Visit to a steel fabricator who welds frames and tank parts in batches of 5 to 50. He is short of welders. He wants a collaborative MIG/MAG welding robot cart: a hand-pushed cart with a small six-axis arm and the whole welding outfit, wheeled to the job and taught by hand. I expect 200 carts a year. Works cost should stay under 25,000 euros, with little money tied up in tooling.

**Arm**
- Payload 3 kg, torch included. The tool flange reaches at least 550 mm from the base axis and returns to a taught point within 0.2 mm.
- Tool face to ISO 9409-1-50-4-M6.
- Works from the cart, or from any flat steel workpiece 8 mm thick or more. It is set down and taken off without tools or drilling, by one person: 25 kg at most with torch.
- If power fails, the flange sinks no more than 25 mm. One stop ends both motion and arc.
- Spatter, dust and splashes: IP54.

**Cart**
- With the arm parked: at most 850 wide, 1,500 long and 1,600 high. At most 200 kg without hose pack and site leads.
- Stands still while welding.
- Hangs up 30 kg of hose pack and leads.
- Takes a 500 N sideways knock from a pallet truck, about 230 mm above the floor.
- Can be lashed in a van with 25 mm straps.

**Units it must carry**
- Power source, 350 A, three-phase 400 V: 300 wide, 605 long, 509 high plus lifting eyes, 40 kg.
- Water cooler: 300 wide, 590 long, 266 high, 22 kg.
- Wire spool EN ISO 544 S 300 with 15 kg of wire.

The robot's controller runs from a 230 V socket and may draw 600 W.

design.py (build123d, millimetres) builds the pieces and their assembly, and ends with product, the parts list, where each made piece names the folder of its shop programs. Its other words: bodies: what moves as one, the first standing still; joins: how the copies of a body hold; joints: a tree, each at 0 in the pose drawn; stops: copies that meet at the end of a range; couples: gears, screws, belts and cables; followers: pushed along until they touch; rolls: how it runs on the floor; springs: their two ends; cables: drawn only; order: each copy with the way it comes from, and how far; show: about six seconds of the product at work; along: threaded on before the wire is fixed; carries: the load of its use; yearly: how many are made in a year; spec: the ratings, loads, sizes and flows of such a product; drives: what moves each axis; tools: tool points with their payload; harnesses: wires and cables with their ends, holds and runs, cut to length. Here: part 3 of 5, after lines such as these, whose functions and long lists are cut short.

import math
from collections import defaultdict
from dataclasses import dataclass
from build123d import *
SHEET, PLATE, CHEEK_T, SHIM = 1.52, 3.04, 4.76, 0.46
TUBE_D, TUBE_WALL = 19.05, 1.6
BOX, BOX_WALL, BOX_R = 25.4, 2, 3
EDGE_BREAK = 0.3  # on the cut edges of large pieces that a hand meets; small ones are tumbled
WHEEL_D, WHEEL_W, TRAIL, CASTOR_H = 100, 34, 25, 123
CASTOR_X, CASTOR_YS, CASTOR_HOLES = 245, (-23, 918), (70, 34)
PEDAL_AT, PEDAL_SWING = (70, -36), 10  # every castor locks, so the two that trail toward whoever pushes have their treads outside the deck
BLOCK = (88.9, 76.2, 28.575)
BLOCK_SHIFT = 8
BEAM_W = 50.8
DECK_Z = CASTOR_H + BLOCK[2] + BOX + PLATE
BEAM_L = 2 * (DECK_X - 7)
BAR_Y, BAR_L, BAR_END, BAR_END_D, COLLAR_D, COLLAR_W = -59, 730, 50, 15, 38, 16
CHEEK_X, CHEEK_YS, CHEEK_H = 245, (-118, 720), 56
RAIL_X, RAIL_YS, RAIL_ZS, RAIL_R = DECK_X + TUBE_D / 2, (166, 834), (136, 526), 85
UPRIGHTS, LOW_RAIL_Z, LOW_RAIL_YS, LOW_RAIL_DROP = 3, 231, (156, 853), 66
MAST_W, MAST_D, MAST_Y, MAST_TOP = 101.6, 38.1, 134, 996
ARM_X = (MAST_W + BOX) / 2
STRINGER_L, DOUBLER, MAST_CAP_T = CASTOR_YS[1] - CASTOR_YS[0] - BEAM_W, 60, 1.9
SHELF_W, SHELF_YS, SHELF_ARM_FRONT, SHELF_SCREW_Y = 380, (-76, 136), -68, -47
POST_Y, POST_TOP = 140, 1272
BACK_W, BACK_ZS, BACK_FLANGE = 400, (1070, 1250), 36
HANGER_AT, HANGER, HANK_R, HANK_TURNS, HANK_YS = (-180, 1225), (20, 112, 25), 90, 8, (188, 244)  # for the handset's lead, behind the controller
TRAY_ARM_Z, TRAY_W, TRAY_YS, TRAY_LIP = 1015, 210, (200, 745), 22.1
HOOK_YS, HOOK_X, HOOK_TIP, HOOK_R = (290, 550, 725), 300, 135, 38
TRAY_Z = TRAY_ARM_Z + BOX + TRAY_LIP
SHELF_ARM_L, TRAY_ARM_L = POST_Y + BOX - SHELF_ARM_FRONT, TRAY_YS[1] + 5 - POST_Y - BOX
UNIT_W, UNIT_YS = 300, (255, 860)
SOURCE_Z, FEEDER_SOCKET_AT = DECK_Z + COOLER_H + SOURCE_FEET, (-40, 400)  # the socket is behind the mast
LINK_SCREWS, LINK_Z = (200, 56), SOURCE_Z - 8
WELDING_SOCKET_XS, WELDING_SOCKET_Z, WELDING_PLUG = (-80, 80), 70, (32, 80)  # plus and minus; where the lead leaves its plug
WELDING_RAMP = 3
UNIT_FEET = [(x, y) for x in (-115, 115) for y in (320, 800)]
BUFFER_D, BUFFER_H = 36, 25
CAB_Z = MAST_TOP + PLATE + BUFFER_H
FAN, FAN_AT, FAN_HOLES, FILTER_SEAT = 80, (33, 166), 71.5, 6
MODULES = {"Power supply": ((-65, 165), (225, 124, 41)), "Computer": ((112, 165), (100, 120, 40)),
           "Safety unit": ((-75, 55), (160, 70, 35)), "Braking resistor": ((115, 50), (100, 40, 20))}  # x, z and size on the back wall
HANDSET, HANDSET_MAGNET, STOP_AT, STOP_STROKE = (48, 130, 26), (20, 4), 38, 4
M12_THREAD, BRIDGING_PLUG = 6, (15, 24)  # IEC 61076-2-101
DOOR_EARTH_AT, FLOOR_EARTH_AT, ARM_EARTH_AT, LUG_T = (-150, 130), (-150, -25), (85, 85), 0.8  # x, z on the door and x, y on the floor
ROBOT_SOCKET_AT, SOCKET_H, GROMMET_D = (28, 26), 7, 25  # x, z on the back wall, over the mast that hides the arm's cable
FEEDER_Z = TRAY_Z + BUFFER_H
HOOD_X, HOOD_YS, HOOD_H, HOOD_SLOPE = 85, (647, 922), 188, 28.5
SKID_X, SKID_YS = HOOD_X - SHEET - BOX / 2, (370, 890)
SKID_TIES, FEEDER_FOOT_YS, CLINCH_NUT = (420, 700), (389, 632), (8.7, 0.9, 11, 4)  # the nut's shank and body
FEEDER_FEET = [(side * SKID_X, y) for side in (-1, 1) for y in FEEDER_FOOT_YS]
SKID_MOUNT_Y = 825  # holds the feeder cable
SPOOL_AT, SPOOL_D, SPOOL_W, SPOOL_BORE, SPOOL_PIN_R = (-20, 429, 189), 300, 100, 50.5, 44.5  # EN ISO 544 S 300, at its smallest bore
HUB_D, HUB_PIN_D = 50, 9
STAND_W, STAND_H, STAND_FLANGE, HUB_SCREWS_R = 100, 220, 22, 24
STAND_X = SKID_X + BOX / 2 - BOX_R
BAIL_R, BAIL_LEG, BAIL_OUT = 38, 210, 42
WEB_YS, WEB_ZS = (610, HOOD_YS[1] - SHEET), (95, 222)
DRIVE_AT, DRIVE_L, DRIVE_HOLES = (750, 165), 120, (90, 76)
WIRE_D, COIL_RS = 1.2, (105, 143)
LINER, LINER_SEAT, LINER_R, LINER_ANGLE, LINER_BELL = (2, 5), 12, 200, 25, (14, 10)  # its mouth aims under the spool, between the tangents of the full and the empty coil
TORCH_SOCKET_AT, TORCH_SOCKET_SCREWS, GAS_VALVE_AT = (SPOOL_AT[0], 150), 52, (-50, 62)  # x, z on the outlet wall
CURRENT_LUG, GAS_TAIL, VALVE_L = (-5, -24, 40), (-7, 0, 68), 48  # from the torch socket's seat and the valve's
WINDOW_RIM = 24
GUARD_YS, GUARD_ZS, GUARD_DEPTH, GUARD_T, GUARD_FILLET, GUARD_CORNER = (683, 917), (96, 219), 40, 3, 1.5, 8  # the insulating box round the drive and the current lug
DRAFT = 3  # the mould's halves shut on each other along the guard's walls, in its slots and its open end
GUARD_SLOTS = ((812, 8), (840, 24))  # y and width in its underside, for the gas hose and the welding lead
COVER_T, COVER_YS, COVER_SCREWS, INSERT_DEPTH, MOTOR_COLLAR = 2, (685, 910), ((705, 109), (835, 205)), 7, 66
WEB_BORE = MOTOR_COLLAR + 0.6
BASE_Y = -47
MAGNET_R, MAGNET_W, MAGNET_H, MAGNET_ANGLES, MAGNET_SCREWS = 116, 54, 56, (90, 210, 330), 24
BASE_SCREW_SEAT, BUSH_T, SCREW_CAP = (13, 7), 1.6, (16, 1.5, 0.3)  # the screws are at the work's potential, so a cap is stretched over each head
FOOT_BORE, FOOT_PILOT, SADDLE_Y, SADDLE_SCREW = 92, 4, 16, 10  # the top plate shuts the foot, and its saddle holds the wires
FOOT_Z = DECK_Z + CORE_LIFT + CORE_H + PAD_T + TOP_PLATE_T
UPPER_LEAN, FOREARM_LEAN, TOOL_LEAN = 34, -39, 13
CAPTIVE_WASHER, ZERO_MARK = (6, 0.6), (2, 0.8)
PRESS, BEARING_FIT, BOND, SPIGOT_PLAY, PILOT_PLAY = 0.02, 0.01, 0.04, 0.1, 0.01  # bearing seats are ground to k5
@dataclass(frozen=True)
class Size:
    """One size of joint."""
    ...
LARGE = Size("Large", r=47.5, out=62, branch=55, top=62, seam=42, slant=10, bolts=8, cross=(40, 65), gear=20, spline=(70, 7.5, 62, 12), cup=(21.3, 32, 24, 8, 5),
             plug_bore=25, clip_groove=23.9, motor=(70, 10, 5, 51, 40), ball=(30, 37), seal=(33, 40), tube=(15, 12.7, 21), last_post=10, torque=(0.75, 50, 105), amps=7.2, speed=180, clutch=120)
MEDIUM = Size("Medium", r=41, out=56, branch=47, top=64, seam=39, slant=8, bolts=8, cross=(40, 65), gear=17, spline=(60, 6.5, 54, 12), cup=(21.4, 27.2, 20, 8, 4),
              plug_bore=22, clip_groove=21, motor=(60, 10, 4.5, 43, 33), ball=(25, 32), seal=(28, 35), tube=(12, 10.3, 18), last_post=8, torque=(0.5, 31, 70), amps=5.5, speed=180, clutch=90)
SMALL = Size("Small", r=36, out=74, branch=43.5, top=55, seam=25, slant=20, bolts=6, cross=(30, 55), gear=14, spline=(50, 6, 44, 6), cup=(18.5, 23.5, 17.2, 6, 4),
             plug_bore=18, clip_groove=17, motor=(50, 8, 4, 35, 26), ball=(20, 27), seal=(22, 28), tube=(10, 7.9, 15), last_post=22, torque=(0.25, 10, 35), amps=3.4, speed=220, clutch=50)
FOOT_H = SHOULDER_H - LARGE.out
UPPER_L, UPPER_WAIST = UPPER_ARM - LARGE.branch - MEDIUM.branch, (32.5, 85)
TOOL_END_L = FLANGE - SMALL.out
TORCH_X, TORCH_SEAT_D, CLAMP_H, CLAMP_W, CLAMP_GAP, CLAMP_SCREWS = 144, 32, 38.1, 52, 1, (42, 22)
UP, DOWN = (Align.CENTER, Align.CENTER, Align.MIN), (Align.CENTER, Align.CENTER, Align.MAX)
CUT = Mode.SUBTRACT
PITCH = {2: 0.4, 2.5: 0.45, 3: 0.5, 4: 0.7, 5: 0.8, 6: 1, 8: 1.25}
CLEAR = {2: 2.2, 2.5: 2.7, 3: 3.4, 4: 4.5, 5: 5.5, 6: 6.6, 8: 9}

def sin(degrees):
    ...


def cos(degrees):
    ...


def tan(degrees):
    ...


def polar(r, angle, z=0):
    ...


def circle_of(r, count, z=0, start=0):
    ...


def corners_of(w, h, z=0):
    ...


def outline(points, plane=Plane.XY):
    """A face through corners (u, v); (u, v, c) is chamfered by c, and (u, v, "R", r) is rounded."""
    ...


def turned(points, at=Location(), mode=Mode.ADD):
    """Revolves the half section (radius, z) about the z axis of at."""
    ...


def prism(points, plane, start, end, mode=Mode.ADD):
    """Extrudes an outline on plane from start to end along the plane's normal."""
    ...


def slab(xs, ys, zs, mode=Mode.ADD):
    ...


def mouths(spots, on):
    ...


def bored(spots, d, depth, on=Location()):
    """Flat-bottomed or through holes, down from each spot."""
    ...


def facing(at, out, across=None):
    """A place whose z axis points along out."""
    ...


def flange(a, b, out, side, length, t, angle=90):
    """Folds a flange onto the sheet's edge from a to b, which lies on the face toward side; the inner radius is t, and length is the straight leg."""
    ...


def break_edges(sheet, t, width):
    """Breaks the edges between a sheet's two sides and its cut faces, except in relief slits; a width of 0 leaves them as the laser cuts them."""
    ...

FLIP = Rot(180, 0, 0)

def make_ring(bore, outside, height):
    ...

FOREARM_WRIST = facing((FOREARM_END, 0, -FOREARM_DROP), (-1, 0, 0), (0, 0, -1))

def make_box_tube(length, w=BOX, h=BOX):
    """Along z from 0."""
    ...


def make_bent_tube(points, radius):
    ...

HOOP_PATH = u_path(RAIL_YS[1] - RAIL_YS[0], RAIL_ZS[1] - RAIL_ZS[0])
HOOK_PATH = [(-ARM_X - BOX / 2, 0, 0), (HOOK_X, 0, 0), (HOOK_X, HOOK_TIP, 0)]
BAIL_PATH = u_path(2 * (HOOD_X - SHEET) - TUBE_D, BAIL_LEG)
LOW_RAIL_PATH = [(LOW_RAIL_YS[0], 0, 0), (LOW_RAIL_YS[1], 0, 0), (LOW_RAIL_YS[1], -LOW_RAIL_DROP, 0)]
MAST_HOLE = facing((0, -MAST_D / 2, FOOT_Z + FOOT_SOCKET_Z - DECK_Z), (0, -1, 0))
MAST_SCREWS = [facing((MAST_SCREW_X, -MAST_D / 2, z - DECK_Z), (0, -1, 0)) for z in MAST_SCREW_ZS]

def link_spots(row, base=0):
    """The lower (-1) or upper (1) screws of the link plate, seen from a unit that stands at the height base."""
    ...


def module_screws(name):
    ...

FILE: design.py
def make_fan():
    with BuildPart() as fan:
        with BuildSketch():
            RectangleRounded(FAN, FAN, 4)
            Circle(FAN / 2 - 2, mode=CUT)
            Circle(16)
            with PolarLocations(27, 7):
                Rectangle(25, 5, rotation=20)
        extrude(amount=-25)
        bored(corners_of(FAN_HOLES, FAN_HOLES), CLEAR[4], 25)
    return fan.part


def make_fan_guard():
    with BuildPart() as guard:
        with BuildSketch():
            for r in (38, 30, 22, 14):
                Circle(r)
                Circle(r - 2, mode=CUT)
            for angle in (45, 135):
                Rectangle(FAN_HOLES / cos(45), 2, rotation=angle)
            with GridLocations(FAN_HOLES, FAN_HOLES, 2, 2):
                Circle(4.2)
                Circle(CLEAR[4] / 2, mode=CUT)
        extrude(amount=2)
    return guard.part


def make_handset():
    """Its magnetic back is z = 0."""
    with BuildPart() as handset:
        Box(*HANDSET, align=UP)
        fillet(handset.edges().filter_by(Axis.Z), 12)
        fillet(handset.edges().group_by(Axis.Z)[-1], 4)
        turned([(0, 14 - STOP_STROKE), (10.1, 14 - STOP_STROKE), (10.1, 16), (8.1, 16), (8.1, HANDSET[2]), (0, HANDSET[2])], Pos(0, STOP_AT, 0), CUT)
        bored([FLIP], *HANDSET_MAGNET)
        with Locations((0, -22, HANDSET[2])):  # membrane keys: power, enable and start
            with GridLocations(1, 22, 1, 3):
                Cylinder(7, 0.8, align=UP)
    return handset.part


def make_handset_magnet():
    with BuildPart() as magnet:
        Cylinder(HANDSET_MAGNET[0] / 2, HANDSET_MAGNET[1], align=UP)
    return magnet.part


def make_stop_button():
    under = HANDSET[2] + STOP_STROKE + 1
    with BuildPart() as button:
        turned([(0, 14), (10, 14), (10, 16), (8, 16), (8, under), (15, under), (15, under + 10, "R", 5), (0, under + 10)])
    return button.part


def make_module(name):
    """A bought module with a step for its terminals at the left end; its base is z = 0."""
    w, h, t = MODULES[name][1]
    with BuildPart() as module:
        Box(w, h, t, align=UP)
        slab((-w / 2, 14 - w / 2), (-h / 2, h / 2), (t * 0.6, t), CUT)
        with Locations((7, 0, t)):
            with GridLocations(1, 8, 1, int(h / 8) - 1):
                Box(w - 30, 3, 3, align=DOWN, mode=CUT)
        bored(module_screws(name), 4, 9, FLIP)
    return module.part


def make_tie_mount():
    with BuildPart() as mount:
        Box(19, 19, 1.5, align=UP)
        Box(10, 8, 4.5, align=UP)
        slab((-2, 2), (-5, 5), (1.5, 3.2), CUT)
    return mount.part


def make_mains_inlet():
    with BuildPart() as inlet:
        Box(28, 48, 45, align=DOWN)
        Box(50, 54, 8, align=UP)
        slab((-12, 12), (-21, -4), (-8, 8), CUT)
        slab((-9, 9), (8, 20), (8, 11))
        bored([(side * 20, 0, 8) for side in (-1, 1)], 4, 8)
    return inlet.part


def make_panel_part(thread, reach, head, height, bore=0, depth=1.5):
    """A round socket or button: its thread points down from the panel's face."""
    with BuildPart() as part:
        turned([(0, -reach), (thread / 2, -reach), (thread / 2, 0), (head / 2, 0), (head / 2, 2, 0.4), (thread / 2 - 0.5, 2), (thread / 2 - 0.5, height, 0.3), (0, height)])
        if bore:
            bored([(0, 0, height)], bore, depth)
    return part.part


def make_bridging_plug():
    """Closes both channels of the outside stop while the cart stands alone."""
    r, length = BRIDGING_PLUG[0] / 2, BRIDGING_PLUG[1]
    with BuildPart() as plug:
        turned([(0, -M12_THREAD), (6, -M12_THREAD, 0.5), (6, 0), (r, 0, 0.5), (r, length / 2, 0.5), (r - 1.5, length / 2), (r - 2, length, "R", 2), (0, length)])
    return plug.part


# ================================================================ Wire feeder; z = 0 is the underside of its skids

HOOD_RIDGE = Plane((0, HOOD_YS[1], HOOD_H), (-1, 0, 0), (0, sin(HOOD_SLOPE), cos(HOOD_SLOPE)))
SKID_HOLES = [facing((0, -BOX / 2, y - SKID_YS[0]), (0, -1, 0)) for y in FEEDER_FOOT_YS]
WIRE_INLET = facing((SPOOL_AT[0], DRIVE_AT[0] - DRIVE_L / 2, TORCH_SOCKET_AT[1]), (0, -1, 0), (0, 0, -1))
LINER_END = Pos(LINER_R, 0, 0) * Rot(0, LINER_ANGLE, 0) * Pos(-LINER_R, 0, 0)


def make_skid():
    """The bolts' heads pass the upper wall and bear on the lower."""
    with BuildPart() as skid:
        add(make_box_tube(SKID_YS[1] - SKID_YS[0]))
        bored(SKID_HOLES, CLEAR[6], BOX)
        bored(SKID_HOLES, 12, BOX_WALL)
    return skid.part


def make_skid_tie():
    return make_box_tube(2 * SKID_X - BOX)


def make_hood_side(edge_break=EDGE_BREAK):
    front, rear = HOOD_YS
    with BuildPart() as side:
        prism([(front, 0), (rear, 0, "R", 35), (rear, HOOD_H, "R", 3), (front, HOOD_H + (rear - front) * tan(HOOD_SLOPE), "R", 3)], Plane.XY, 0, SHEET)
        break_edges(side, SHEET, edge_break)
    return side.part


def make_window_side(edge_break=EDGE_BREAK):
    """The left side, open for a hand at the drive's cover."""
    front, rear, top = HOOD_YS[0] + WINDOW_RIM, HOOD_YS[1] - WINDOW_RIM, HOOD_H - WINDOW_RIM / cos(HOOD_SLOPE)
    with BuildPart() as side:
        add(make_hood_side(edge_break=0))
        prism([(front, BOX + 5, "R", 15), (rear, BOX + 5, "R", 15), *[(y, top + (HOOD_YS[1] - y) * tan(HOOD_SLOPE), "R", 15) for y in (rear, front)]], Plane.XY, 0, SHEET, CUT)
        break_edges(side, SHEET, edge_break)
    return side.part


def on_outlet_wall(at):
    """On the inside of the hood's outlet wall; z points into the feeder."""
    return facing((at[0], HOOD_YS[1] - SHEET, at[1]), (0, -1, 0), (1, 0, 0))


TORCH_SOCKET_HOLES = [(0, side * TORCH_SOCKET_SCREWS / 2, 0) for side in (-1, 1)]


def make_hood(edge_break=EDGE_BREAK):
    """Outlet wall, sloping roof and a lip under the handle."""
    x, y, turn = HOOD_X - SHEET, HOOD_YS[1], 90 - HOOD_SLOPE
    knee = 2 * SHEET * tan(turn / 2)
    roof = (y - HOOD_YS[0]) / cos(HOOD_SLOPE) - 12
    lip = x - TUBE_D - 3
    with BuildPart() as hood:
        slab((-x, x), (y - SHEET, y), (35, HOOD_H - knee))
        flange((-x, y - SHEET, HOOD_H - knee), (x, y - SHEET, HOOD_H - knee), (0, 0, 1), (0, -1, 0), roof - knee - 4, SHEET, turn)
        prism([(-lip, roof - 5), (lip, roof - 5), (lip, roof), (-lip, roof)], HOOD_RIDGE, -SHEET, 0)
        flange(HOOD_RIDGE.from_local_coords((-lip, roof, -SHEET)), HOOD_RIDGE.from_local_coords((lip, roof, -SHEET)), HOOD_RIDGE.y_dir, -HOOD_RIDGE.z_dir, 30, SHEET)
        bored([(12, roof - 80, 0)], 24, SHEET, HOOD_RIDGE.location)
        bored([on_outlet_wall(TORCH_SOCKET_AT)], 36.4, SHEET)
        bored(TORCH_SOCKET_HOLES, CLEAR[4], SHEET, on_outlet_wall(TORCH_SOCKET_AT))
        bored([on_outlet_wall(GAS_VALVE_AT)], 16.3, SHEET)
        break_edges(hood, SHEET, edge_break)
    return hood.part


def make_feeder_handle():
    return make_bent_tube(BAIL_PATH, BAIL_R)


def make_drive_web():
    """Carries the wire drive; x runs toward the rear, y up."""
    front, rear = WEB_YS
    knee = HOOD_H - SHEET / cos(HOOD_SLOPE) + SHEET * tan(HOOD_SLOPE)
    with BuildPart() as web:
        prism([(front, WEB_ZS[0], "R", 10), (rear, WEB_ZS[0]), (rear, knee, 3), (rear - (WEB_ZS[1] - knee) / tan(HOOD_SLOPE), WEB_ZS[1]), (front, WEB_ZS[1], "R", 10)], Plane.XY, 0, PLATE)
        with Locations(Pos(*DRIVE_AT) * FLIP):
            CounterSinkHole(WEB_BORE / 2, WEB_BORE / 2 + GUARD_FILLET, PLATE, 90)  # clears the fillet at the guard's collar
        bored(corners_of(*DRIVE_HOLES), CLEAR[6], PLATE, Pos(*DRIVE_AT, PLATE))
    return web.part


def guard_outline(front, rear, inset=0):
    """From front to rear; its top follows the hood's roof."""
    front, low, top = front + inset, GUARD_ZS[0] + inset, GUARD_ZS[1] - inset
    eave = HOOD_H - (SHEET + 1.5 + inset) / cos(HOOD_SLOPE)
    return [(front, low, "R", GUARD_CORNER - inset), (rear, low), (rear, eave + (HOOD_YS[1] - rear) * tan(HOOD_SLOPE)), (HOOD_YS[1] - (top - eave) / tan(HOOD_SLOPE), top), (front, top, "R", GUARD_CORNER - inset)]


def guard_body(rear, inset=0):
    body = Solid.extrude_taper(outline(guard_outline(GUARD_YS[0], rear, inset), Plane.XY.offset(-GUARD_DEPTH)), (0, 0, GUARD_DEPTH + GUARD_T - inset), DRAFT)
    walls = body.faces().sort_by(Axis.Z)[-1].edges().sort_by(Axis.X)[:-1]  # the rear end is open
    return body.fillet(GUARD_FILLET + GUARD_T - inset, walls)


def make_drive_guard():
    """Insulates the live drive from the web, and keeps fingers from the rolls and the current lug; x runs toward the rear, y up, and the drive seats on z = 0."""
    r, top, rim = MOTOR_COLLAR / 2, GUARD_T + PLATE + 4, -GUARD_DEPTH

    def slot(at, width):
        return [(at - width / 2 - 1, rim), (at + width / 2 + 1, rim), (at + width / 2, -15, "R", 3), (at - width / 2, -15, "R", 3)]

    with BuildPart() as guard:
        add(guard_body(GUARD_YS[1]))
        add(guard_body(HOOD_YS[1], GUARD_T), mode=CUT)
        turned([(0, 1), (r + 3, 1), (r + 3, GUARD_T), (r, GUARD_T, "R", GUARD_FILLET), (r - 0.2, top), (0, top)], Pos(*DRIVE_AT))
        turned([(0, -1), (r + 3, -1), (r + 3, 0), (r - 2.4, 0, "R", GUARD_FILLET + 2.4), (r - 2.6, top), (0, top)], Pos(*DRIVE_AT), CUT)
        bored(corners_of(*DRIVE_HOLES), CLEAR[6], GUARD_T, Pos(*DRIVE_AT, GUARD_T))
        for at in COVER_SCREWS:
            turned([(0, 1), (8, 1), (8, 0), (6.5, 0, "R", GUARD_FILLET), (5, rim), (0, rim)], Pos(*at))
            turned([(0, GUARD_T), (3.9, GUARD_T), (2.5, rim + INSERT_DEPTH), (2.5, rim), (0, rim)], Pos(*at), CUT)
        prism(slot(TORCH_SOCKET_AT[1], 7), Plane.YZ, GUARD_YS[0], GUARD_YS[0] + GUARD_T + 2, CUT)  # the wire comes in
        for at, width in GUARD_SLOTS:
            prism(slot(at, width), Plane.XZ, -GUARD_ZS[0] - GUARD_T - 2, -GUARD_ZS[0], CUT)
    return guard.part


def make_drive_cover():
    with BuildPart() as cover:
        prism(guard_outline(*COVER_YS), Plane.XY, 0, COVER_T)
        bored([(*at, COVER_T) for at in COVER_SCREWS], CLEAR[4], COVER_T)
    return cover.part


def make_thumb_screw():
    with BuildPart() as screw:
        turned([(0, -8), (2, -8, 0.4), (2, 0), (8, 0, 0.4), (8, 3.5, 0.4), (0, 3.5)])
    return screw.part


def make_insert():
    with BuildPart() as insert:
        Cylinder(2.5, 6, align=DOWN)
        Hole(2)
    return insert.part


def make_wire_drive():
    """Four-roll drive with two pressure arms, two wire guides and a geared motor; it seats on z = 0, the motor on the other side."""
    with BuildPart() as drive:
        Box(DRIVE_L, 92, 12, align=DOWN)
        Cylinder(30, 50, align=UP)
        with Locations(*[(x, y + TORCH_SOCKET_AT[1] - DRIVE_AT[1], -12) for x, y, _ in corners_of(48, 31)]):
            Cylinder(15, 14, align=DOWN)
        with Locations(*[facing((x, 5, -17), (0, 1, 0)) for x in (-50, 50)]):
            Cylinder(8, 44, align=UP)
        guides = [facing((side * DRIVE_L / 2, TORCH_SOCKET_AT[1] - DRIVE_AT[1], TORCH_SOCKET_AT[0]), (side, 0, 0), (0, 0, 1)) for side in (-1, 1)]
        with Locations(*guides):
            Box(16, 8, 24, align=DOWN)
        bored(guides, 2, 24)
        bored(guides[:1], LINER[1], LINER_SEAT)
        bored(corners_of(*DRIVE_HOLES), 6, 11)
    return drive.part

def make_inlet_liner():
    """Takes the wire off the spool in a bell mouth, and leads it past web and guard square into the drive; it bends toward x."""
    bore, r, bell, length = LINER[0] / 2, LINER[1] / 2 + PRESS, LINER_BELL[0] / 2, LINER_BELL[1]
    with BuildPart() as liner:
        turned([(bore, -LINER_SEAT), (r, -LINER_SEAT, 0.5), (r, 0), (bore, 0)])
        revolve(liner.faces().sort_by(Axis.Z)[-1], Axis((LINER_R, 0, 0), (0, 1, 0)), LINER_ANGLE)
        turned([(bore, 0), (r + 1.5, 0), (bell, length - 2), (bell, length, 0.5), (bell - 1.5, length), (bore, length / 2, "R", 10)], LINER_END)
    return liner.part


def make_torch_socket():
    """Euro connector, M33 x 2, in an insulating flange; its guide tube reaches the drive, so the wire cannot buckle."""
    reach = HOOD_YS[1] - SHEET - DRIVE_AT[0] - DRIVE_L / 2 - 1.5
    with BuildPart() as socket:
        with BuildSketch():
            SlotOverall(TORCH_SOCKET_SCREWS + 14, 38, rotation=90)
        extrude(amount=8)
        turned([(0, -24), (16.5, -24, 1), (16.5, -6), (18, -6, 0.5), (18, 0), (11, 0), (11, GAS_TAIL[2] - 8), (2.5, GAS_TAIL[2] - 8), (2.5, reach), (0, reach)])
        slab((CURRENT_LUG[0], -CURRENT_LUG[0]), (CURRENT_LUG[1] - 12, 0), (CURRENT_LUG[2] - 12, CURRENT_LUG[2] + 12))
        with Locations(GAS_TAIL):
            Cylinder(2.5, 8, align=DOWN)
        bored([GAS_TAIL], 3, GAS_TAIL[2] + 24)
        bored([(0, 0, reach)], 2, reach + 24)
        bored([facing(CURRENT_LUG, (-1, 0, 0))], 8, 10)
        bored(TORCH_SOCKET_HOLES, 4, 8, FLIP)
    return socket.part


def make_gas_valve():
    """Its inlet passes through the wall at z = 0; the coil stands toward x."""
    with BuildPart() as valve:
        Box(22, 22, VALVE_L - 8, align=UP)
        turned([(0, -26), (3.5, -26, 0.8), (3.5, -12), (8, -12), (8, 0), (2.5, 0), (2.5, VALVE_L), (0, VALVE_L)])
        turned([(0, 0), (13, 0), (13, 28, 1), (0, 28)], facing((11, 0, 22), (1, 0, 0)))
        bored([(0, 0, VALVE_L)], 3, VALVE_L + 26)
    return valve.part


def make_spool_stand():
    """A channel whose outer face is x = 0."""
    y = STAND_W / 2 - 2 * PLATE
    with BuildPart() as stand:
        prism([(-y, 0), (y, 0), (y, STAND_H - 20), (y - 4, STAND_H - 20), (y - 4, STAND_H, "R", 16), (4 - y, STAND_H, "R", 16), (4 - y, STAND_H - 20), (-y, STAND_H - 20)], Plane.YZ, -PLATE, 0)
        for side in (-1, 1):
            flange((-PLATE, side * y, 0), (-PLATE, side * y, STAND_H - 20), (0, side, 0), (-1, 0, 0), STAND_FLANGE - 2 * PLATE, PLATE)
        bored(circle_of(HUB_SCREWS_R, 3), CLEAR[6], PLATE, facing((0, 0, SPOOL_AT[2] - BOX), (1, 0, 0), (0, 1, 0)))
    return stand.part


SPINDLE_FACE = STAND_X - PLATE - SPOOL_AT[0]


def make_spool_spindle():
    """Fixed part of the braked hub; z = 0 is the middle of the spool."""
    half = SPOOL_W / 2
    with BuildPart() as spindle:
        turned([(0, SPINDLE_FACE), (34, SPINDLE_FACE), (34, SPINDLE_FACE - 12), (20, SPINDLE_FACE - 16), (20, half + 6), (10, half + 6), (10, -half), (16, -half), (16, -half - 5), (0, -half - 5)])
        bored(circle_of(HUB_SCREWS_R, 3, SPINDLE_FACE), 6, 10)
    return spindle.part


def make_spool_hub():
    half, r = SPOOL_W / 2, HUB_D / 2
    with BuildPart() as hub:
        turned([(10.05, half + 6), (52, half + 6), (52, half), (r, half), (r, -half + 8), (24, -half + 4), (24, -half - 16, 1.5), (17, -half - 16), (17, -half), (10.05, -half)])
        turned([(0, 0), (HUB_PIN_D / 2, 0), (HUB_PIN_D / 2, -12, 1.5), (0, -12)], Pos(SPOOL_PIN_R, 0, half))
    return hub.part


def make_spool_nut():
    with BuildPart() as nut:
        Cylinder(36, 16, align=DOWN)
        Hole(24)
        with PolarLocations(39, 8):
            Hole(6)
    return nut.part


def make_spool():
    half, r = SPOOL_W / 2, SPOOL_D / 2
    side = [(SPOOL_BORE / 2, half), (53, half), (55, half - 3), (96, half - 3), (98, half), (r, half, 1), (r, half - 5), (COIL_RS[0], half - 5)]
    with BuildPart() as spool:
        turned(side + [(p[0], -p[1], *p[2:]) for p in reversed(side)])
        bored([(SPOOL_PIN_R, 0, half)], 10, 15)
    return spool.part


def make_wire_coil():
    return make_ring(2 * COIL_RS[0], 2 * COIL_RS[1], SPOOL_W - 10)


# ================================================================ Fasteners; every screw goes in with medium thread lock

HEADS = {"ISO4762": {2: (3.8, 2, 1.5), 3: (5.5, 3, 2.5), 4: (7, 4, 3), 5: (8.5, 5, 4), 6: (10, 6, 5)},
         "ISO7380": {2.5: (4.7, 1.4, 1.5), 3: (5.7, 1.65, 2), 4: (7.6, 2.2, 2.5), 6: (10.5, 3.3, 4)},
         "ISO7045": {2: (4, 1.6, 1.5)}, "ISO10642": {3: (6.72, 1.86, 2)},
         "ISO4017": {3: (5.5, 2, 0), 8: (13, 5.3, 0)}}  # head across, head height, key


def make_screw(standard, m, length):
    across, height, key = HEADS[standard][m]
    shank, r = [(0, -length), (m / 2, -length, 0.1 * m)], across / 2
    top = 0 if standard == "ISO10642" else height
    with BuildPart() as screw:
        if standard == "ISO10642":
            turned(shank + [(m / 2, -height), (r, 0), (0, 0)])
        elif standard == "ISO4762":
            turned(shank + [(m / 2, 0), (r, 0), (r, height, 0.08 * m), (0, height)])
        elif standard in ("ISO7380", "ISO7045"):
            turned(shank + [(m / 2, 0), (r, 0), (r, 0.25 * height), (0.8 * r, 0.7 * height), (0.5 * r, height), (0, height)])
        else:
            turned(shank + [(m / 2, 0), (0, 0)])
        with BuildSketch(Plane.XY.offset(top)):
            RegularPolygon((key or across) / 2, 6, major_radius=False)
        extrude(amount=-0.4 * m if key else -height, mode=CUT if key else Mode.ADD)
    return screw.part


def make_coupling_screw():
    """Its washer is captive, so it rises with the head and lets the keyhole pass."""
    d, t = CAPTIVE_WASHER
    with BuildPart() as screw:
        add(Pos(0, 0, t) * make_screw("ISO4017", 3, 10))
        Cylinder(d / 2, t, align=UP)
    return screw.part


def make_standoff(m, length, stud):
    with BuildPart() as standoff:
        with BuildSketch():
            RegularPolygon(0.8 * m, 6, major_radius=False)
        extrude(amount=length)
        Cylinder(m / 2, stud, align=DOWN)
        bored([(0, 0, length)], m, min(7, length - 0.5))
    return standoff.part


def make_nut(bore, across, height):
    with BuildPart() as nut:
        with BuildSketch():
            RegularPolygon(across / 2, 6, major_radius=False)
            Circle(bore / 2, mode=CUT)
        extrude(amount=-height)
    return nut.part


def make_earth_stud():
    with BuildPart() as stud:
        turned([(0, 0), (2.75, 0), (2.75, 1), (2, 1), (2, 12, 0.4), (0, 12)])
    return stud.part


def make_fan_nut():
    with BuildPart() as nut:
        add(FLIP * make_nut(4, 7, 3.2))
    return nut.part


def make_earth_nut():
    with BuildPart() as nut:
        add(make_fan_nut())
        turned([(2, 3.2), (3.3, 3.2), (3.3, 5, 0.5), (2, 5)])
    return nut.part


def make_clinch_nut():
    shank, reach, across, height = CLINCH_NUT
    with BuildPart() as nut:
        turned([(3, -reach), (shank / 2, -reach), (shank / 2, 0), (across / 2, 0), (across / 2, height), (3, height)])
    return nut.part


def make_insulating_bush():
    with BuildPart() as bush:
        turned([(3.1, -4.5), (3.65, -4.5), (3.65, 0), (6, 0), (6, BUSH_T), (3.1, BUSH_T)])
    return bush.part


def make_dowel(d, length):
    with BuildPart() as dowel:
        turned([(0, 0), (d / 2, 0, d / 10), (d / 2, length, d / 10), (0, length)])
    return dowel.part


# ================================================================ Layout: where each copy stands, what carries it, and the order of assembly

PIECES, PLACES, BODIES, STANDARD = {}, defaultdict(list), defaultdict(list, cart=[]), {}
JOINS, JOINTS, COUPLES, FOLLOWERS, DRIVES, SPRINGS, STOPS, WHEELS, ORDER = [], [], [], [], [], [], [], [], []
BLACK, RED, SILVER, WHITE = "#2b2b2d paint", "#a83a4a paint", "#dcdde0 paint", "#f2f2f2 paint"
ALLOY, CAST, STEEL, STAINLESS = "aluminium 6061-T6", "aluminium A356", "mild steel S235", "stainless steel 304"
X, Y, Z = (1, 0, 0), (0, 1, 0), (0, 0, 1)
HERE = Location()


def point(frame, at=(0, 0, 0)):
    return [round(v, 4) for v in (frame * Pos(*at)).position]


def way(frame, along=Z, sign=1):
    return [round(sign * v, 7) for v in (frame * Pos(*along)).position - frame.position]


def made(name, material, finish, **more):
    PIECES[name] = {"folder": name.lower().replace(" ", "_"), "material": material, "finish": finish, **more}
    return name


def bought(name, what, material, finish, grams, **more):
    PIECES[name] = {"bought": what, "material": material, "finish": finish, "grams": grams, **more}
    return name


def screw(name, standard, m, length, **more):
    PIECES[name], STANDARD[name] = {"bought": f"{standard} M{m}x{length}", **more}, (standard, m, length)
    return name


def threads(spots, m, depth, on=HERE, male=False, pitch=None):
    return [{"male": male, "d": m, "pitch": pitch or PITCH[m], "from": point(at), "to": point(at, (0, 0, -depth))} for at in mouths(spots, on)]


def standoff(name, m, length, stud):
    return bought(name, f"male-female hexagon standoff M{m} x {length} + {stud}, brass", "brass", "brass", round(m * m * (0.013 * length + 0.006 * stud), 1),
                  threads=threads([HERE], m, stud, male=True) + threads([(0, 0, length)], m, min(7, length - 0.5)))


def place(name, body, on=HERE, spots=(HERE,)):
    """Stands a copy of the piece on each spot, and gives their names."""
    names = []
    for at in mouths(spots, on):
        PLACES[name].append(at)
        names.append(f"{name}-{len(PLACES[name])}")
    BODIES[body] += names
    return names


def put(steps, names, come_from=None, travel=40, **more):
    steps.append({"put": names, **({"from": list(come_from), "travel": travel} if come_from else {}), **more})
    return names


def group(steps, name, inner, come_from=None, travel=40, **more):
    steps.append({"group": name, "steps": inner})
    put(steps, ["@" + name], come_from, travel, **more)


def join(names, others, how):
    JOINS.extend([a, b, how] for a in names for b in others)


def hinge(name, on, moves, frame, sign=1, **more):
    JOINTS.append({"name": name, "type": "hinge", "on": on, "moves": moves, "at": point(frame), "axis": way(frame, Z, sign), **more})


def copies(name, piece=None):
    piece = piece or make_screw(*STANDARD[name])
    return [at * piece for at in PLACES[name]]


def lean(degrees):
    return (0, sin(degrees), cos(degrees))


def swung(frame, across):
    """The frame turned about its z axis until x points along across."""
    return facing(frame.position, Plane(frame).z_dir, across)


@dataclass
class ArmJoint:
    """One of the arm's six axes."""
    name: str
    size: Size
    case: Location
    output: Location
    case_body: str
    output_body: str
    limits: tuple
    case_moves: bool = False
    rear = property(lambda s: s.case * Pos(0, 0, s.size.rear_z))


FOOT = Pos(0, BASE_Y, FOOT_Z)
SADDLE = FOOT * Pos(0, SADDLE_Y, FOOT_PILOT)
CASE_1 = FOOT * Pos(0, 0, FOOT_H)
OUT_2 = CASE_1 * LARGE.branch_face
CASE_2 = swung(OUT_2, lean(UPPER_LEAN))
UPPER_LOW = CASE_2 * LARGE.branch_face
UPPER_HIGH = UPPER_LOW * Pos(0, 0, UPPER_L) * FLIP
CASE_3 = UPPER_HIGH * MEDIUM.branch_face.inverse()
OUT_3 = swung(CASE_3, lean(FOREARM_LEAN))
CASE_4 = OUT_3 * FOREARM_WRIST * SMALL.branch_face.inverse()
OUT_4 = swung(CASE_4, lean(TOOL_LEAN + 90))
CASE_5 = OUT_4 * SMALL.branch_face.inverse()
OUT_5 = swung(CASE_5, lean(TOOL_LEAN))
CASE_6 = OUT_5 * SMALL.branch_face.inverse()
OUT_6 = swung(CASE_6, (-1, 0, 0))
TOOL = OUT_6 * Pos(0, 0, -TOOL_END_L)
TORCH = TOOL * Pos(TORCH_X, 0, 0)
ELBOW_BENT, WRIST_BENT = UPPER_LEAN - FOREARM_LEAN, 90 - TOOL_LEAN + FOREARM_LEAN
# The ranges are each joint's own; toward their ends the controller keeps the arm off itself and the cart.
AXES = [ArmJoint("base", LARGE, CASE_1, CASE_1, "shoulder", "cart", (-360, 360), True),
        ArmJoint("shoulder", LARGE, CASE_2, OUT_2, "upper arm", "shoulder", (UPPER_LEAN - 175, UPPER_LEAN + 175), True),
        ArmJoint("elbow", MEDIUM, CASE_3, OUT_3, "upper arm", "forearm", (-175 - ELBOW_BENT, 175 - ELBOW_BENT)),
        ArmJoint("wrist 1", SMALL, CASE_4, OUT_4, "forearm", "wrist 1", (-175 - WRIST_BENT, 175 - WRIST_BENT)),
        ArmJoint("wrist 2", SMALL, CASE_5, OUT_5, "wrist 1", "wrist 2", (-450, 270)),
        ArmJoint("wrist 3", SMALL, CASE_6, OUT_6, "wrist 2", "tool", (-360, 360))]


def plug_ends(steps, tube, shape, ends):
    plug = bought(f"{shape} plug", f"ribbed plug for {shape.lower()} tube {TUBE_D if shape == 'Round' else BOX}", "LDPE", "#2a2a2c plastic", 2.5)
    for k, at in enumerate(PLACES[tube], 1):
        for end in ends:
            join(put(steps, place(plug, "cart", at * end), way(at * end), 15), [f"{tube}-{k}"], "press")  # ribs grip the raw bore; drawn smooth


def lay_castor(steps, k, seat):
    what = "swivel castor, top plate 88 x 54, 100 x 34 polyurethane, 120 kg, with a pedal brake that locks wheel and swivel"
    axle, pivot = seat * facing((0, TRAIL, WHEEL_D / 2 - CASTOR_H), X, Y), seat * Pos(0, *PEDAL_AT)
    plate = place(bought("Locking castor plate", what, "steel", BLACK, 200), "cart", seat)
    fork = place(bought("Locking castor fork", what, "steel", BLACK, 220), f"fork {k}", seat)
    wheel = place(bought("Locking castor wheel", what, "polyurethane on nylon", "#c8c8ca plastic", 220), f"wheel {k}", axle)
    pedal = place(bought("Castor pedal", what, "steel", BLACK, 55), f"pedal {k}", pivot)
    put(steps, plate + fork + wheel + pedal, (0, 0, -1))
    put(steps, place(screw("Castor bolt", "ISO4017", 8, 20), "cart", seat * FLIP, corners_of(*CASTOR_HOLES, 3)), (0, 0, -1), 25)
    hinge(f"swivel {k}", "cart", f"fork {k}", seat, holds_by=plate + fork)
    hinge(f"wheel {k}", f"fork {k}", f"wheel {k}", axle, holds_by=fork + wheel)
    hinge(f"pedal {k}", f"fork {k}", f"pedal {k}", pivot * Plane.YZ.location, -1, range=[0, PEDAL_SWING], holds_by=fork + pedal)
    WHEELS.append([f"wheel {k}", *wheel])
    STOPS.append({"joint": f"pedal {k}", "at": PEDAL_SWING, "between": pedal + wheel})


def lay_trolley():
    frame = []

    def weld(name, to, come_from, on=HERE, spots=(HERE,), steel=STEEL):
        names = put(frame, place(made(name, steel, BLACK), "cart", on, spots), come_from, 120)
        for k, copy in enumerate(names):
            join([copy], to(k), "weld")  # MAG
        return names

    sides, along_y, along_x, side_view = (-1, 1), Rot(-90, 0, 0), Plane.YZ.location, Plane.YZ.location
    deck = put(frame, place(made("Deck", STEEL, BLACK), "cart", Pos(0, 0, DECK_Z)))
    beams = weld("Cross beam", lambda k: deck, (0, 0, -1), spots=[Pos(-BEAM_L / 2, y - BLOCK_SHIFT, DECK_Z - PLATE - BOX / 2) * along_x for y in CASTOR_YS])
    weld("Doubler", lambda k: deck, (0, 0, -1), Pos(0, BASE_Y, DECK_Z - PLATE - CHEEK_T), [polar(MAGNET_R, angle) for angle in MAGNET_ANGLES])
    weld("Stringer", lambda k: deck + beams, (0, 0, -1), spots=[Pos(s * ARM_X, CASTOR_YS[0] - BLOCK_SHIFT + BEAM_W / 2, DECK_Z - PLATE - BOX / 2) * along_y for s in sides])
    seats = [Pos(s * CASTOR_X, y, CASTOR_H) for y in CASTOR_YS for s in sides]
    blocks = weld("Castor block", lambda k: [beams[k // 2]], (0, 0, -1), Pos(0, -BLOCK_SHIFT, 0), seats)
    bar_at = Pos(0, BAR_Y - 1, CASTOR_H - TUBE_D / 2)
    bar = weld("Cross bar", lambda k: blocks[:2], (0, 0, -1), bar_at * along_x)
    pitch = (RAIL_YS[1] - RAIL_YS[0]) / (UPRIGHTS + 1)
    for s in sides:
        weld("Bar collar", lambda k: bar, (s, 0, 0), bar_at * facing((s * (CASTOR_X + BLOCK[0] / 2), 0, 0), (s, 0, 0)))
        weld("Cheek", lambda k: deck, Z, Pos(s * CHEEK_X - CHEEK_T / 2, CHEEK_YS[0], DECK_Z) * side_view)
        hoop = weld("Hoop rail", lambda k: deck, (s, 0, 0), Pos(s * RAIL_X, sum(RAIL_YS) / 2, RAIL_ZS[0]) * side_view)
        posts = weld("Upright", lambda k: deck + hoop, (0, 0, -1), spots=[(s * RAIL_X, RAIL_YS[0] + pitch * (k + 1), RAIL_ZS[0]) for k in range(UPRIGHTS)])
        weld("Low rail", lambda k: hoop + posts, (s, 0, 0), Pos(s * (RAIL_X + TUBE_D), 0, LOW_RAIL_Z) * side_view)
    mast = weld("Mast", lambda k: deck, Z, Pos(0, MAST_Y + MAST_D / 2, DECK_Z))
    mast_top = Pos(0, MAST_Y + MAST_D / 2, MAST_TOP)
    weld("Mast cap", lambda k: mast, Z, mast_top * Pos(0, 0, -MAST_CAP_T))
    arms = weld("Shelf arm", lambda k: mast, Z, spots=[Pos(s * ARM_X, SHELF_ARM_FRONT, MAST_TOP - BOX / 2) * along_y for s in sides])
    posts = weld("Post", lambda k: [arms[k]], Z, spots=[(s * ARM_X, POST_Y + BOX / 2, MAST_TOP) for s in sides])
    weld("Shelf", lambda k: arms, Z, Pos(0, 0, MAST_TOP))
    panel = weld("Back panel", lambda k: posts, (0, -1, 0), Pos(0, POST_Y, BACK_ZS[0]))
    weld("Lead hanger", lambda k: panel, Y, Pos(HANGER_AT[0], POST_Y, HANGER_AT[1]))
    weld("Head plate", lambda k: posts, Z, Pos(0, POST_Y - 2, POST_TOP))
    tray_arms = weld("Tray arm", lambda k: [posts[k]], Y, spots=[Pos(s * ARM_X, POST_Y + BOX, TRAY_ARM_Z + BOX / 2) * along_y for s in sides])
    hooks = weld("Cable hook", lambda k: tray_arms, Z, spots=[(0, y, TRAY_ARM_Z + BOX + TUBE_D / 2) for y in HOOK_YS], steel="structural steel S355")
    tray_steps, PIECES["Tray nut"] = [], {"bought": "CLINCH M6"}
    tray = put(tray_steps, place(made("Feeder tray", STEEL, BLACK), "cart", Pos(0, 0, TRAY_Z)))
    join(put(tray_steps, place("Tray nut", "cart", spots=[Pos(*p, TRAY_Z - PLATE) * FLIP for p in FEEDER_FEET]), (0, 0, -1)), tray, "press")
    group(frame, "feeder tray", tray_steps, Z, 120)
    join(tray, tray_arms + hooks, "weld")
    frame_screw = screw("Frame screw", "ISO7380", 3, 6, finish="zinc steel")
    put(frame, place(frame_screw, "cart", spots=[(s * ARM_X, SHELF_SCREW_Y, MAST_TOP + PLATE) for s in sides]), Z)
    put(frame, place(frame_screw, "cart", PLACES["Mast"][0], MAST_SCREWS), (0, -1, 0))
    for at in (PLACES["Mast"][0] * MAST_HOLE, mast_top * Pos(ROBOT_SOCKET_AT[0], 0, 0)):
        put(frame, place(bought("Grommet", "push-in rubber grommet 25 x 19 for a 2 mm panel", "rubber", "black rubber", 2), "cart", at), way(at), 15)
    tube_ends = {"Low rail": [facing(LOW_RAIL_PATH[0], (-1, 0, 0)), facing(LOW_RAIL_PATH[-1], (0, -1, 0))], "Upright": [FLIP], "Hoop rail": [facing(HOOP_PATH[k], (0, -1, 0)) for k in (0, -1)],
                 "Cable hook": [facing(HOOK_PATH[0], (-1, 0, 0)), facing(HOOK_PATH[-1], Y)], "Shelf arm": [FLIP, Pos(0, 0, SHELF_ARM_L)], "Tray arm": [Pos(0, 0, TRAY_ARM_L)]}
    for name, ends in tube_ends.items():
        plug_ends(frame, name, "Square" if name.endswith("arm") else "Round", ends)
    for k, seat in enumerate(seats, 1):
        lay_castor(frame, k, seat)
    ORDER.extend(frame)


PLUS_SOCKET = facing((WELDING_SOCKET_XS[0], UNIT_YS[1], SOURCE_Z + WELDING_SOCKET_Z), Y, Z)


def lay_welding_units():
    feet = [(x, -y, 0) for x, y in UNIT_FEET]
    cooler = bought("Cooler", "welding water cooler 400 V 300 W with 8 litre tank, pump, radiator, fan and flow switch", "steel", "#303032 paint", 22000,
                    threads=threads(feet, 8, 18, FLIP) + threads(link_spots(-1, DECK_Z), 6, 12))
    source = bought("Power source", "inverter MIG/MAG welding power source 3 x 400 V, 350 A, with breaker, robot interface and a two-channel stop input that drops its mains contactors",
                    "steel", "#333335 paint", 40000, threads=threads(link_spots(1, SOURCE_Z), 6, 12) + threads([Pos(0, 0, -SOURCE_Z) * PLUS_SOCKET], 13, 25, pitch=WELDING_RAMP))
    put(ORDER, place(cooler, "cart", Pos(0, 0, DECK_Z)), Y, 720)
    put(ORDER, place(screw("Cooler bolt", "ISO4017", 8, 16), "cart", Pos(0, 0, DECK_Z - PLATE) * FLIP, feet), (0, 0, -1))
    put(ORDER, place(source, "cart", Pos(0, 0, SOURCE_Z)), path=[[0, 0, 8], [0, 720, 0]])
    put(ORDER, place(made("Link plate", STEEL, BLACK), "cart", facing((0, UNIT_YS[1], LINK_Z), Y, X)), Y)
    put(ORDER, place(screw("Link screw", "ISO7380", 6, 12), "cart", Pos(0, PLATE, 0), link_spots(-1) + link_spots(1)), Y)
    ramp = threads([HERE], 13, 20, male=True, pitch=WELDING_RAMP)  # no full thread: one nose that a half turn wedges on a helical ramp
    put(ORDER, place(bought("Welding plug", "angled welding cable plug EN 60974-12, pin 13 across, 400 A", "brass", "black rubber", 180, threads=ramp), "cart", PLUS_SOCKET), Y)


def buffers(z, spots):
    name = bought("Rubber foot", "rubber buffer 36 x 25, two tapped holes M6", "steel and rubber", "black rubber", 45,
                  threads=threads([FLIP], 6, 9) + threads([(0, 0, BUFFER_H)], 6, 12))
    put(ORDER, place(name, "cart", spots=[(*p, z) for p in spots]), Z, 15)
    put(ORDER, place(screw("Buffer screw", "ISO7380", 6, 10), "cart", spots=[Pos(*p, z - PLATE) * FLIP for p in spots]), (0, 0, -1), 15)


def lay_feeder():
    steps, at, side_view, sides = [], Pos(0, 0, FEEDER_Z), Plane.YZ.location, (-1, 1)

    def weld(name, to, come_from, *spots):
        names = put(steps, place(made(name, STEEL, BLACK), "cart", at, spots), come_from, 60)
        join(names, to, "weld")  # MAG, stitched
        return names

    ties = weld("Skid tie", [], None, *[Pos(BOX / 2 - SKID_X, y, BOX / 2) * side_view for y in SKID_TIES])
    skids = [weld("Skid", ties, (s, 0, 0), Pos(s * SKID_X, SKID_YS[0], BOX / 2) * Rot(-90, 0, 0)) for s in sides]
    weld("Spool stand", skids[1], Z, (STAND_X, SPOOL_AT[1], BOX))
    right = weld("Hood side", skids[1], X, Pos(HOOD_X - SHEET, 0, 0) * side_view)
    hood = weld("Hood", right, (-1, 0, 0), HERE)
    reach = (HOOD_YS[1] - HOOD_YS[0]) / cos(HOOD_SLOPE) + BAIL_OUT - BAIL_LEG
    weld("Feeder handle", hood, way(HOOD_RIDGE.location, Z, -1), HOOD_RIDGE.location * Pos(0, reach, -SHEET - TUBE_D / 2))
    weld("Drive web", hood, (0, 0, -1), Pos(GUARD_T, 0, 0) * side_view)
    weld("Window side", skids[0] + hood, (-1, 0, 0), Pos(-HOOD_X, 0, 0) * side_view)
    plug_ends(steps, "Skid", "Square", [FLIP, Pos(0, 0, SKID_YS[1] - SKID_YS[0])])
    join(put(steps, place("Tie mount", "cart", at * facing((SKID_X - BOX / 2, SKID_MOUNT_Y, BOX / 2), (-1, 0, 0), Y)), path=[[-15, 0, 0], [0, 0, -40]]), skids[1], "glue")
    guard_steps, bosses = [], [Pos(*p, -GUARD_DEPTH) * FLIP for p in COVER_SCREWS]
    guard = put(guard_steps, place(made("Drive guard", "PA6-GF30 V0", "black plastic"), "cart", at * side_view))
    PIECES["Cover insert"] = {"bought": "INSERT M4x6"}
    join(put(guard_steps, place("Cover insert", "cart", at * side_view, bosses), (-1, 0, 0)), guard, "press")  # set hot
    group(steps, "drive guard", guard_steps, path=[[-14, 0, 0], [0, -330, 0]])
    socket, valve, window = at * on_outlet_wall(TORCH_SOCKET_AT), at * on_outlet_wall(GAS_VALVE_AT), [[0, -70, 0], [-200, 0, 0]]
    lug = facing(CURRENT_LUG, (-1, 0, 0))
    put(steps, place(bought("Torch socket", "insulated Euro torch socket 500 A with current lug, gas tail and wire guide tube", "brass", "brass", 420,
                            threads=threads(TORCH_SOCKET_HOLES, 4, 8, FLIP) + threads([lug], 8, 10)), "cart", socket), path=window)
    put(steps, place(screw("Module screw", "ISO7380", 4, 8), "cart", socket * Pos(0, 0, -SHEET) * FLIP, TORCH_SOCKET_HOLES), Y)
    put(steps, place(screw("Current bolt", "ISO4017", 8, 12), "cart", socket * lug), (-1, 0, 0), 100)  # the lead's lug lies under its head
    put(steps, place(bought("Gas valve", "shielding gas solenoid valve 2/2, 24 V 6 W on two 4.8 spade terminals, shut at rest, M16 bulkhead inlet", "brass", "brass", 160,
                            threads=threads([HERE], 16, 12, male=True, pitch=1.5)), "cart", valve), path=window)
    put(steps, place(panel_nut(), "cart", valve * Pos(0, 0, -SHEET)), Y)
    drive = at * side_view * Pos(*DRIVE_AT, 0)
    what = "four-roll wire drive with 24 V 80 W geared motor on two 6.3 spade terminals, insulated from its feed plate"
    feed = put(steps, place(bought("Wire drive", what, "aluminium", "#2b2c2f paint", 2400, threads=threads(corners_of(*DRIVE_HOLES), 6, 11)), "cart", drive), path=[[-52, 0, 0], [0, 0, -15], [-150, 0, 0]])
    insulating = bought("Drive screw", "insulating socket screw M6 x 16, glass-filled nylon", "PA6-GF30", "black plastic", 1.2, threads=threads([HERE], 6, 16, male=True))
    put(steps, place(insulating, "cart", drive, corners_of(*DRIVE_HOLES, GUARD_T + PLATE)), path=[[20, 0, 0], [0, -450, 0]])
    liner = bought("Inlet liner", "flexible insulated inlet liner {} x {} with a hardened bell mouth, for {} welding wire".format(*LINER, WIRE_D), "PA6", "black plastic", 9)
    join(put(steps, place(liner, "cart", at * WIRE_INLET), path=[[0, -70, 0], [-150, 0, 0]]), feed, "press")
    axis = at * facing(SPOOL_AT, X, Y)
    what = f"insulating wire spool hub {HUB_D} with friction brake"
    spindle = place(bought("Spool spindle", what, "steel", "black plastic", 500, threads=threads(circle_of(HUB_SCREWS_R, 3, SPINDLE_FACE), 6, 10)), "cart", axis)
    hub = place(bought("Spool hub", what, "PA6", "black plastic", 200, threads=threads([(0, 0, 4 - SPOOL_W / 2)], 48, 20, male=True, pitch=2)), "spool", axis)
    put(steps, spindle + hub, (-1, 0, 0))
    put(steps, place(screw("Hub screw", "ISO7380", 6, 12, finish="zinc steel"), "cart", axis, circle_of(HUB_SCREWS_R, 3, SPINDLE_FACE + PLATE)), X)
    foot = bought("Feeder foot", "rubber foot 36 x 25 with a steel sleeve for an M6 through bolt", "steel and rubber", "black rubber", 35)
    put(ORDER, place(foot, "cart", spots=[(*p, TRAY_Z) for p in FEEDER_FEET]), Z, 15)
    group(ORDER, "feeder", steps, Z, 300)
    for s in sides:
        bolts = place(screw("Feeder screw", "ISO4762", 6, 35), "cart", at, [(s * SKID_X, y, BOX_WALL) for y in FEEDER_FOOT_YS])
        put(ORDER, bolts, path=[[0, 0, 65], [-s * 35, 0, 0], [0, -100, 0], [0, 0, 400]])
    cover = at * side_view * Pos(0, 0, -COVER_T)
    put(ORDER, place(made("Drive cover", "PC", "clear"), "cart", cover * Pos(0, 0, -GUARD_DEPTH)), path=[[-25, 0, 0], [0, -13, -45], [-120, 0, 0]])
    thumb_screw = bought("Cover screw", "knurled thumb screw M4 x 8, DIN 653", "steel", "zinc steel", 6, threads=threads([HERE], 4, 8, male=True))
    put(ORDER, place(thumb_screw, "cart", cover, bosses), path=[[-15, 0, 0], [0, 0, -40], [-120, 0, 0]])
    what = "spool S 300 with 15 kg of 1.2 copper-coated welding wire"
    spool = place(bought("Spool", what, "PS", "#2a2a2c plastic", 700), "spool", axis)
    put(ORDER, spool + place(bought("Welding wire", what, "steel", "#e0a24c paint", 15000), "spool", axis * Pos(0, 0, 5 - SPOOL_W / 2)), (-1, 0, 0), 200)
    put(ORDER, place(bought("Spool nut", "hand nut M48 x 2 for a spool hub", "PA6", "black plastic", 35, threads=threads([HERE], 48, 16, pitch=2)), "spool", axis * Pos(0, 0, -SPOOL_W / 2)), (-1, 0, 0), 200)
    hinge("spool", "cart", "spool", axis, holds_by=spindle + hub)


def panel_nut():
    return bought("Panel nut M16", "panel nut M16 x 1.5", "brass", "nickel", 2.8, threads=threads([HERE], 16, 3, pitch=1.5))


def panel_socket(steps, name, what, at, grams, way_out, mouth=()):
    put(steps, place(bought(name, what, "brass", "nickel", grams, threads=[*threads([HERE], 16, 12, male=True, pitch=1.5), *mouth]), "cart", at), way(at))
    put(steps, place(panel_nut(), "cart", at * Pos(0, 0, -SHEET)), path=[way(at, Z, -25), way_out])


def earth_stud(steps, body, at, sheet):
    stud = bought("Earth stud", "weld stud M4 x 12, ISO 13918 PT, steel 4.8, copper plated", STEEL, "copper plated steel", 1.2, threads=threads([(0, 0, 12)], 4, 10, male=True))
    join(put(steps, place(stud, body, at), way(at), 20), sheet, "weld")  # capacitor discharge; masked in the coating


def earth_nut(steps, body, at):
    """Presses the ring lug on the stud's flange."""
    PIECES["Earth nut"] = {"bought": "ISO10511 M4"}
    put(steps, place(bought("Toothed washer", "toothed lock washer DIN 6798 A 4.3", "spring steel", "zinc steel", 0.2), body, at * Pos(0, 0, 1 + LUG_T)), way(at), 15)
    put(steps, place("Earth nut", body, at * Pos(0, 0, 1.5 + LUG_T)), way(at), 15)


CABINET = Pos(0, 0, CAB_Z)
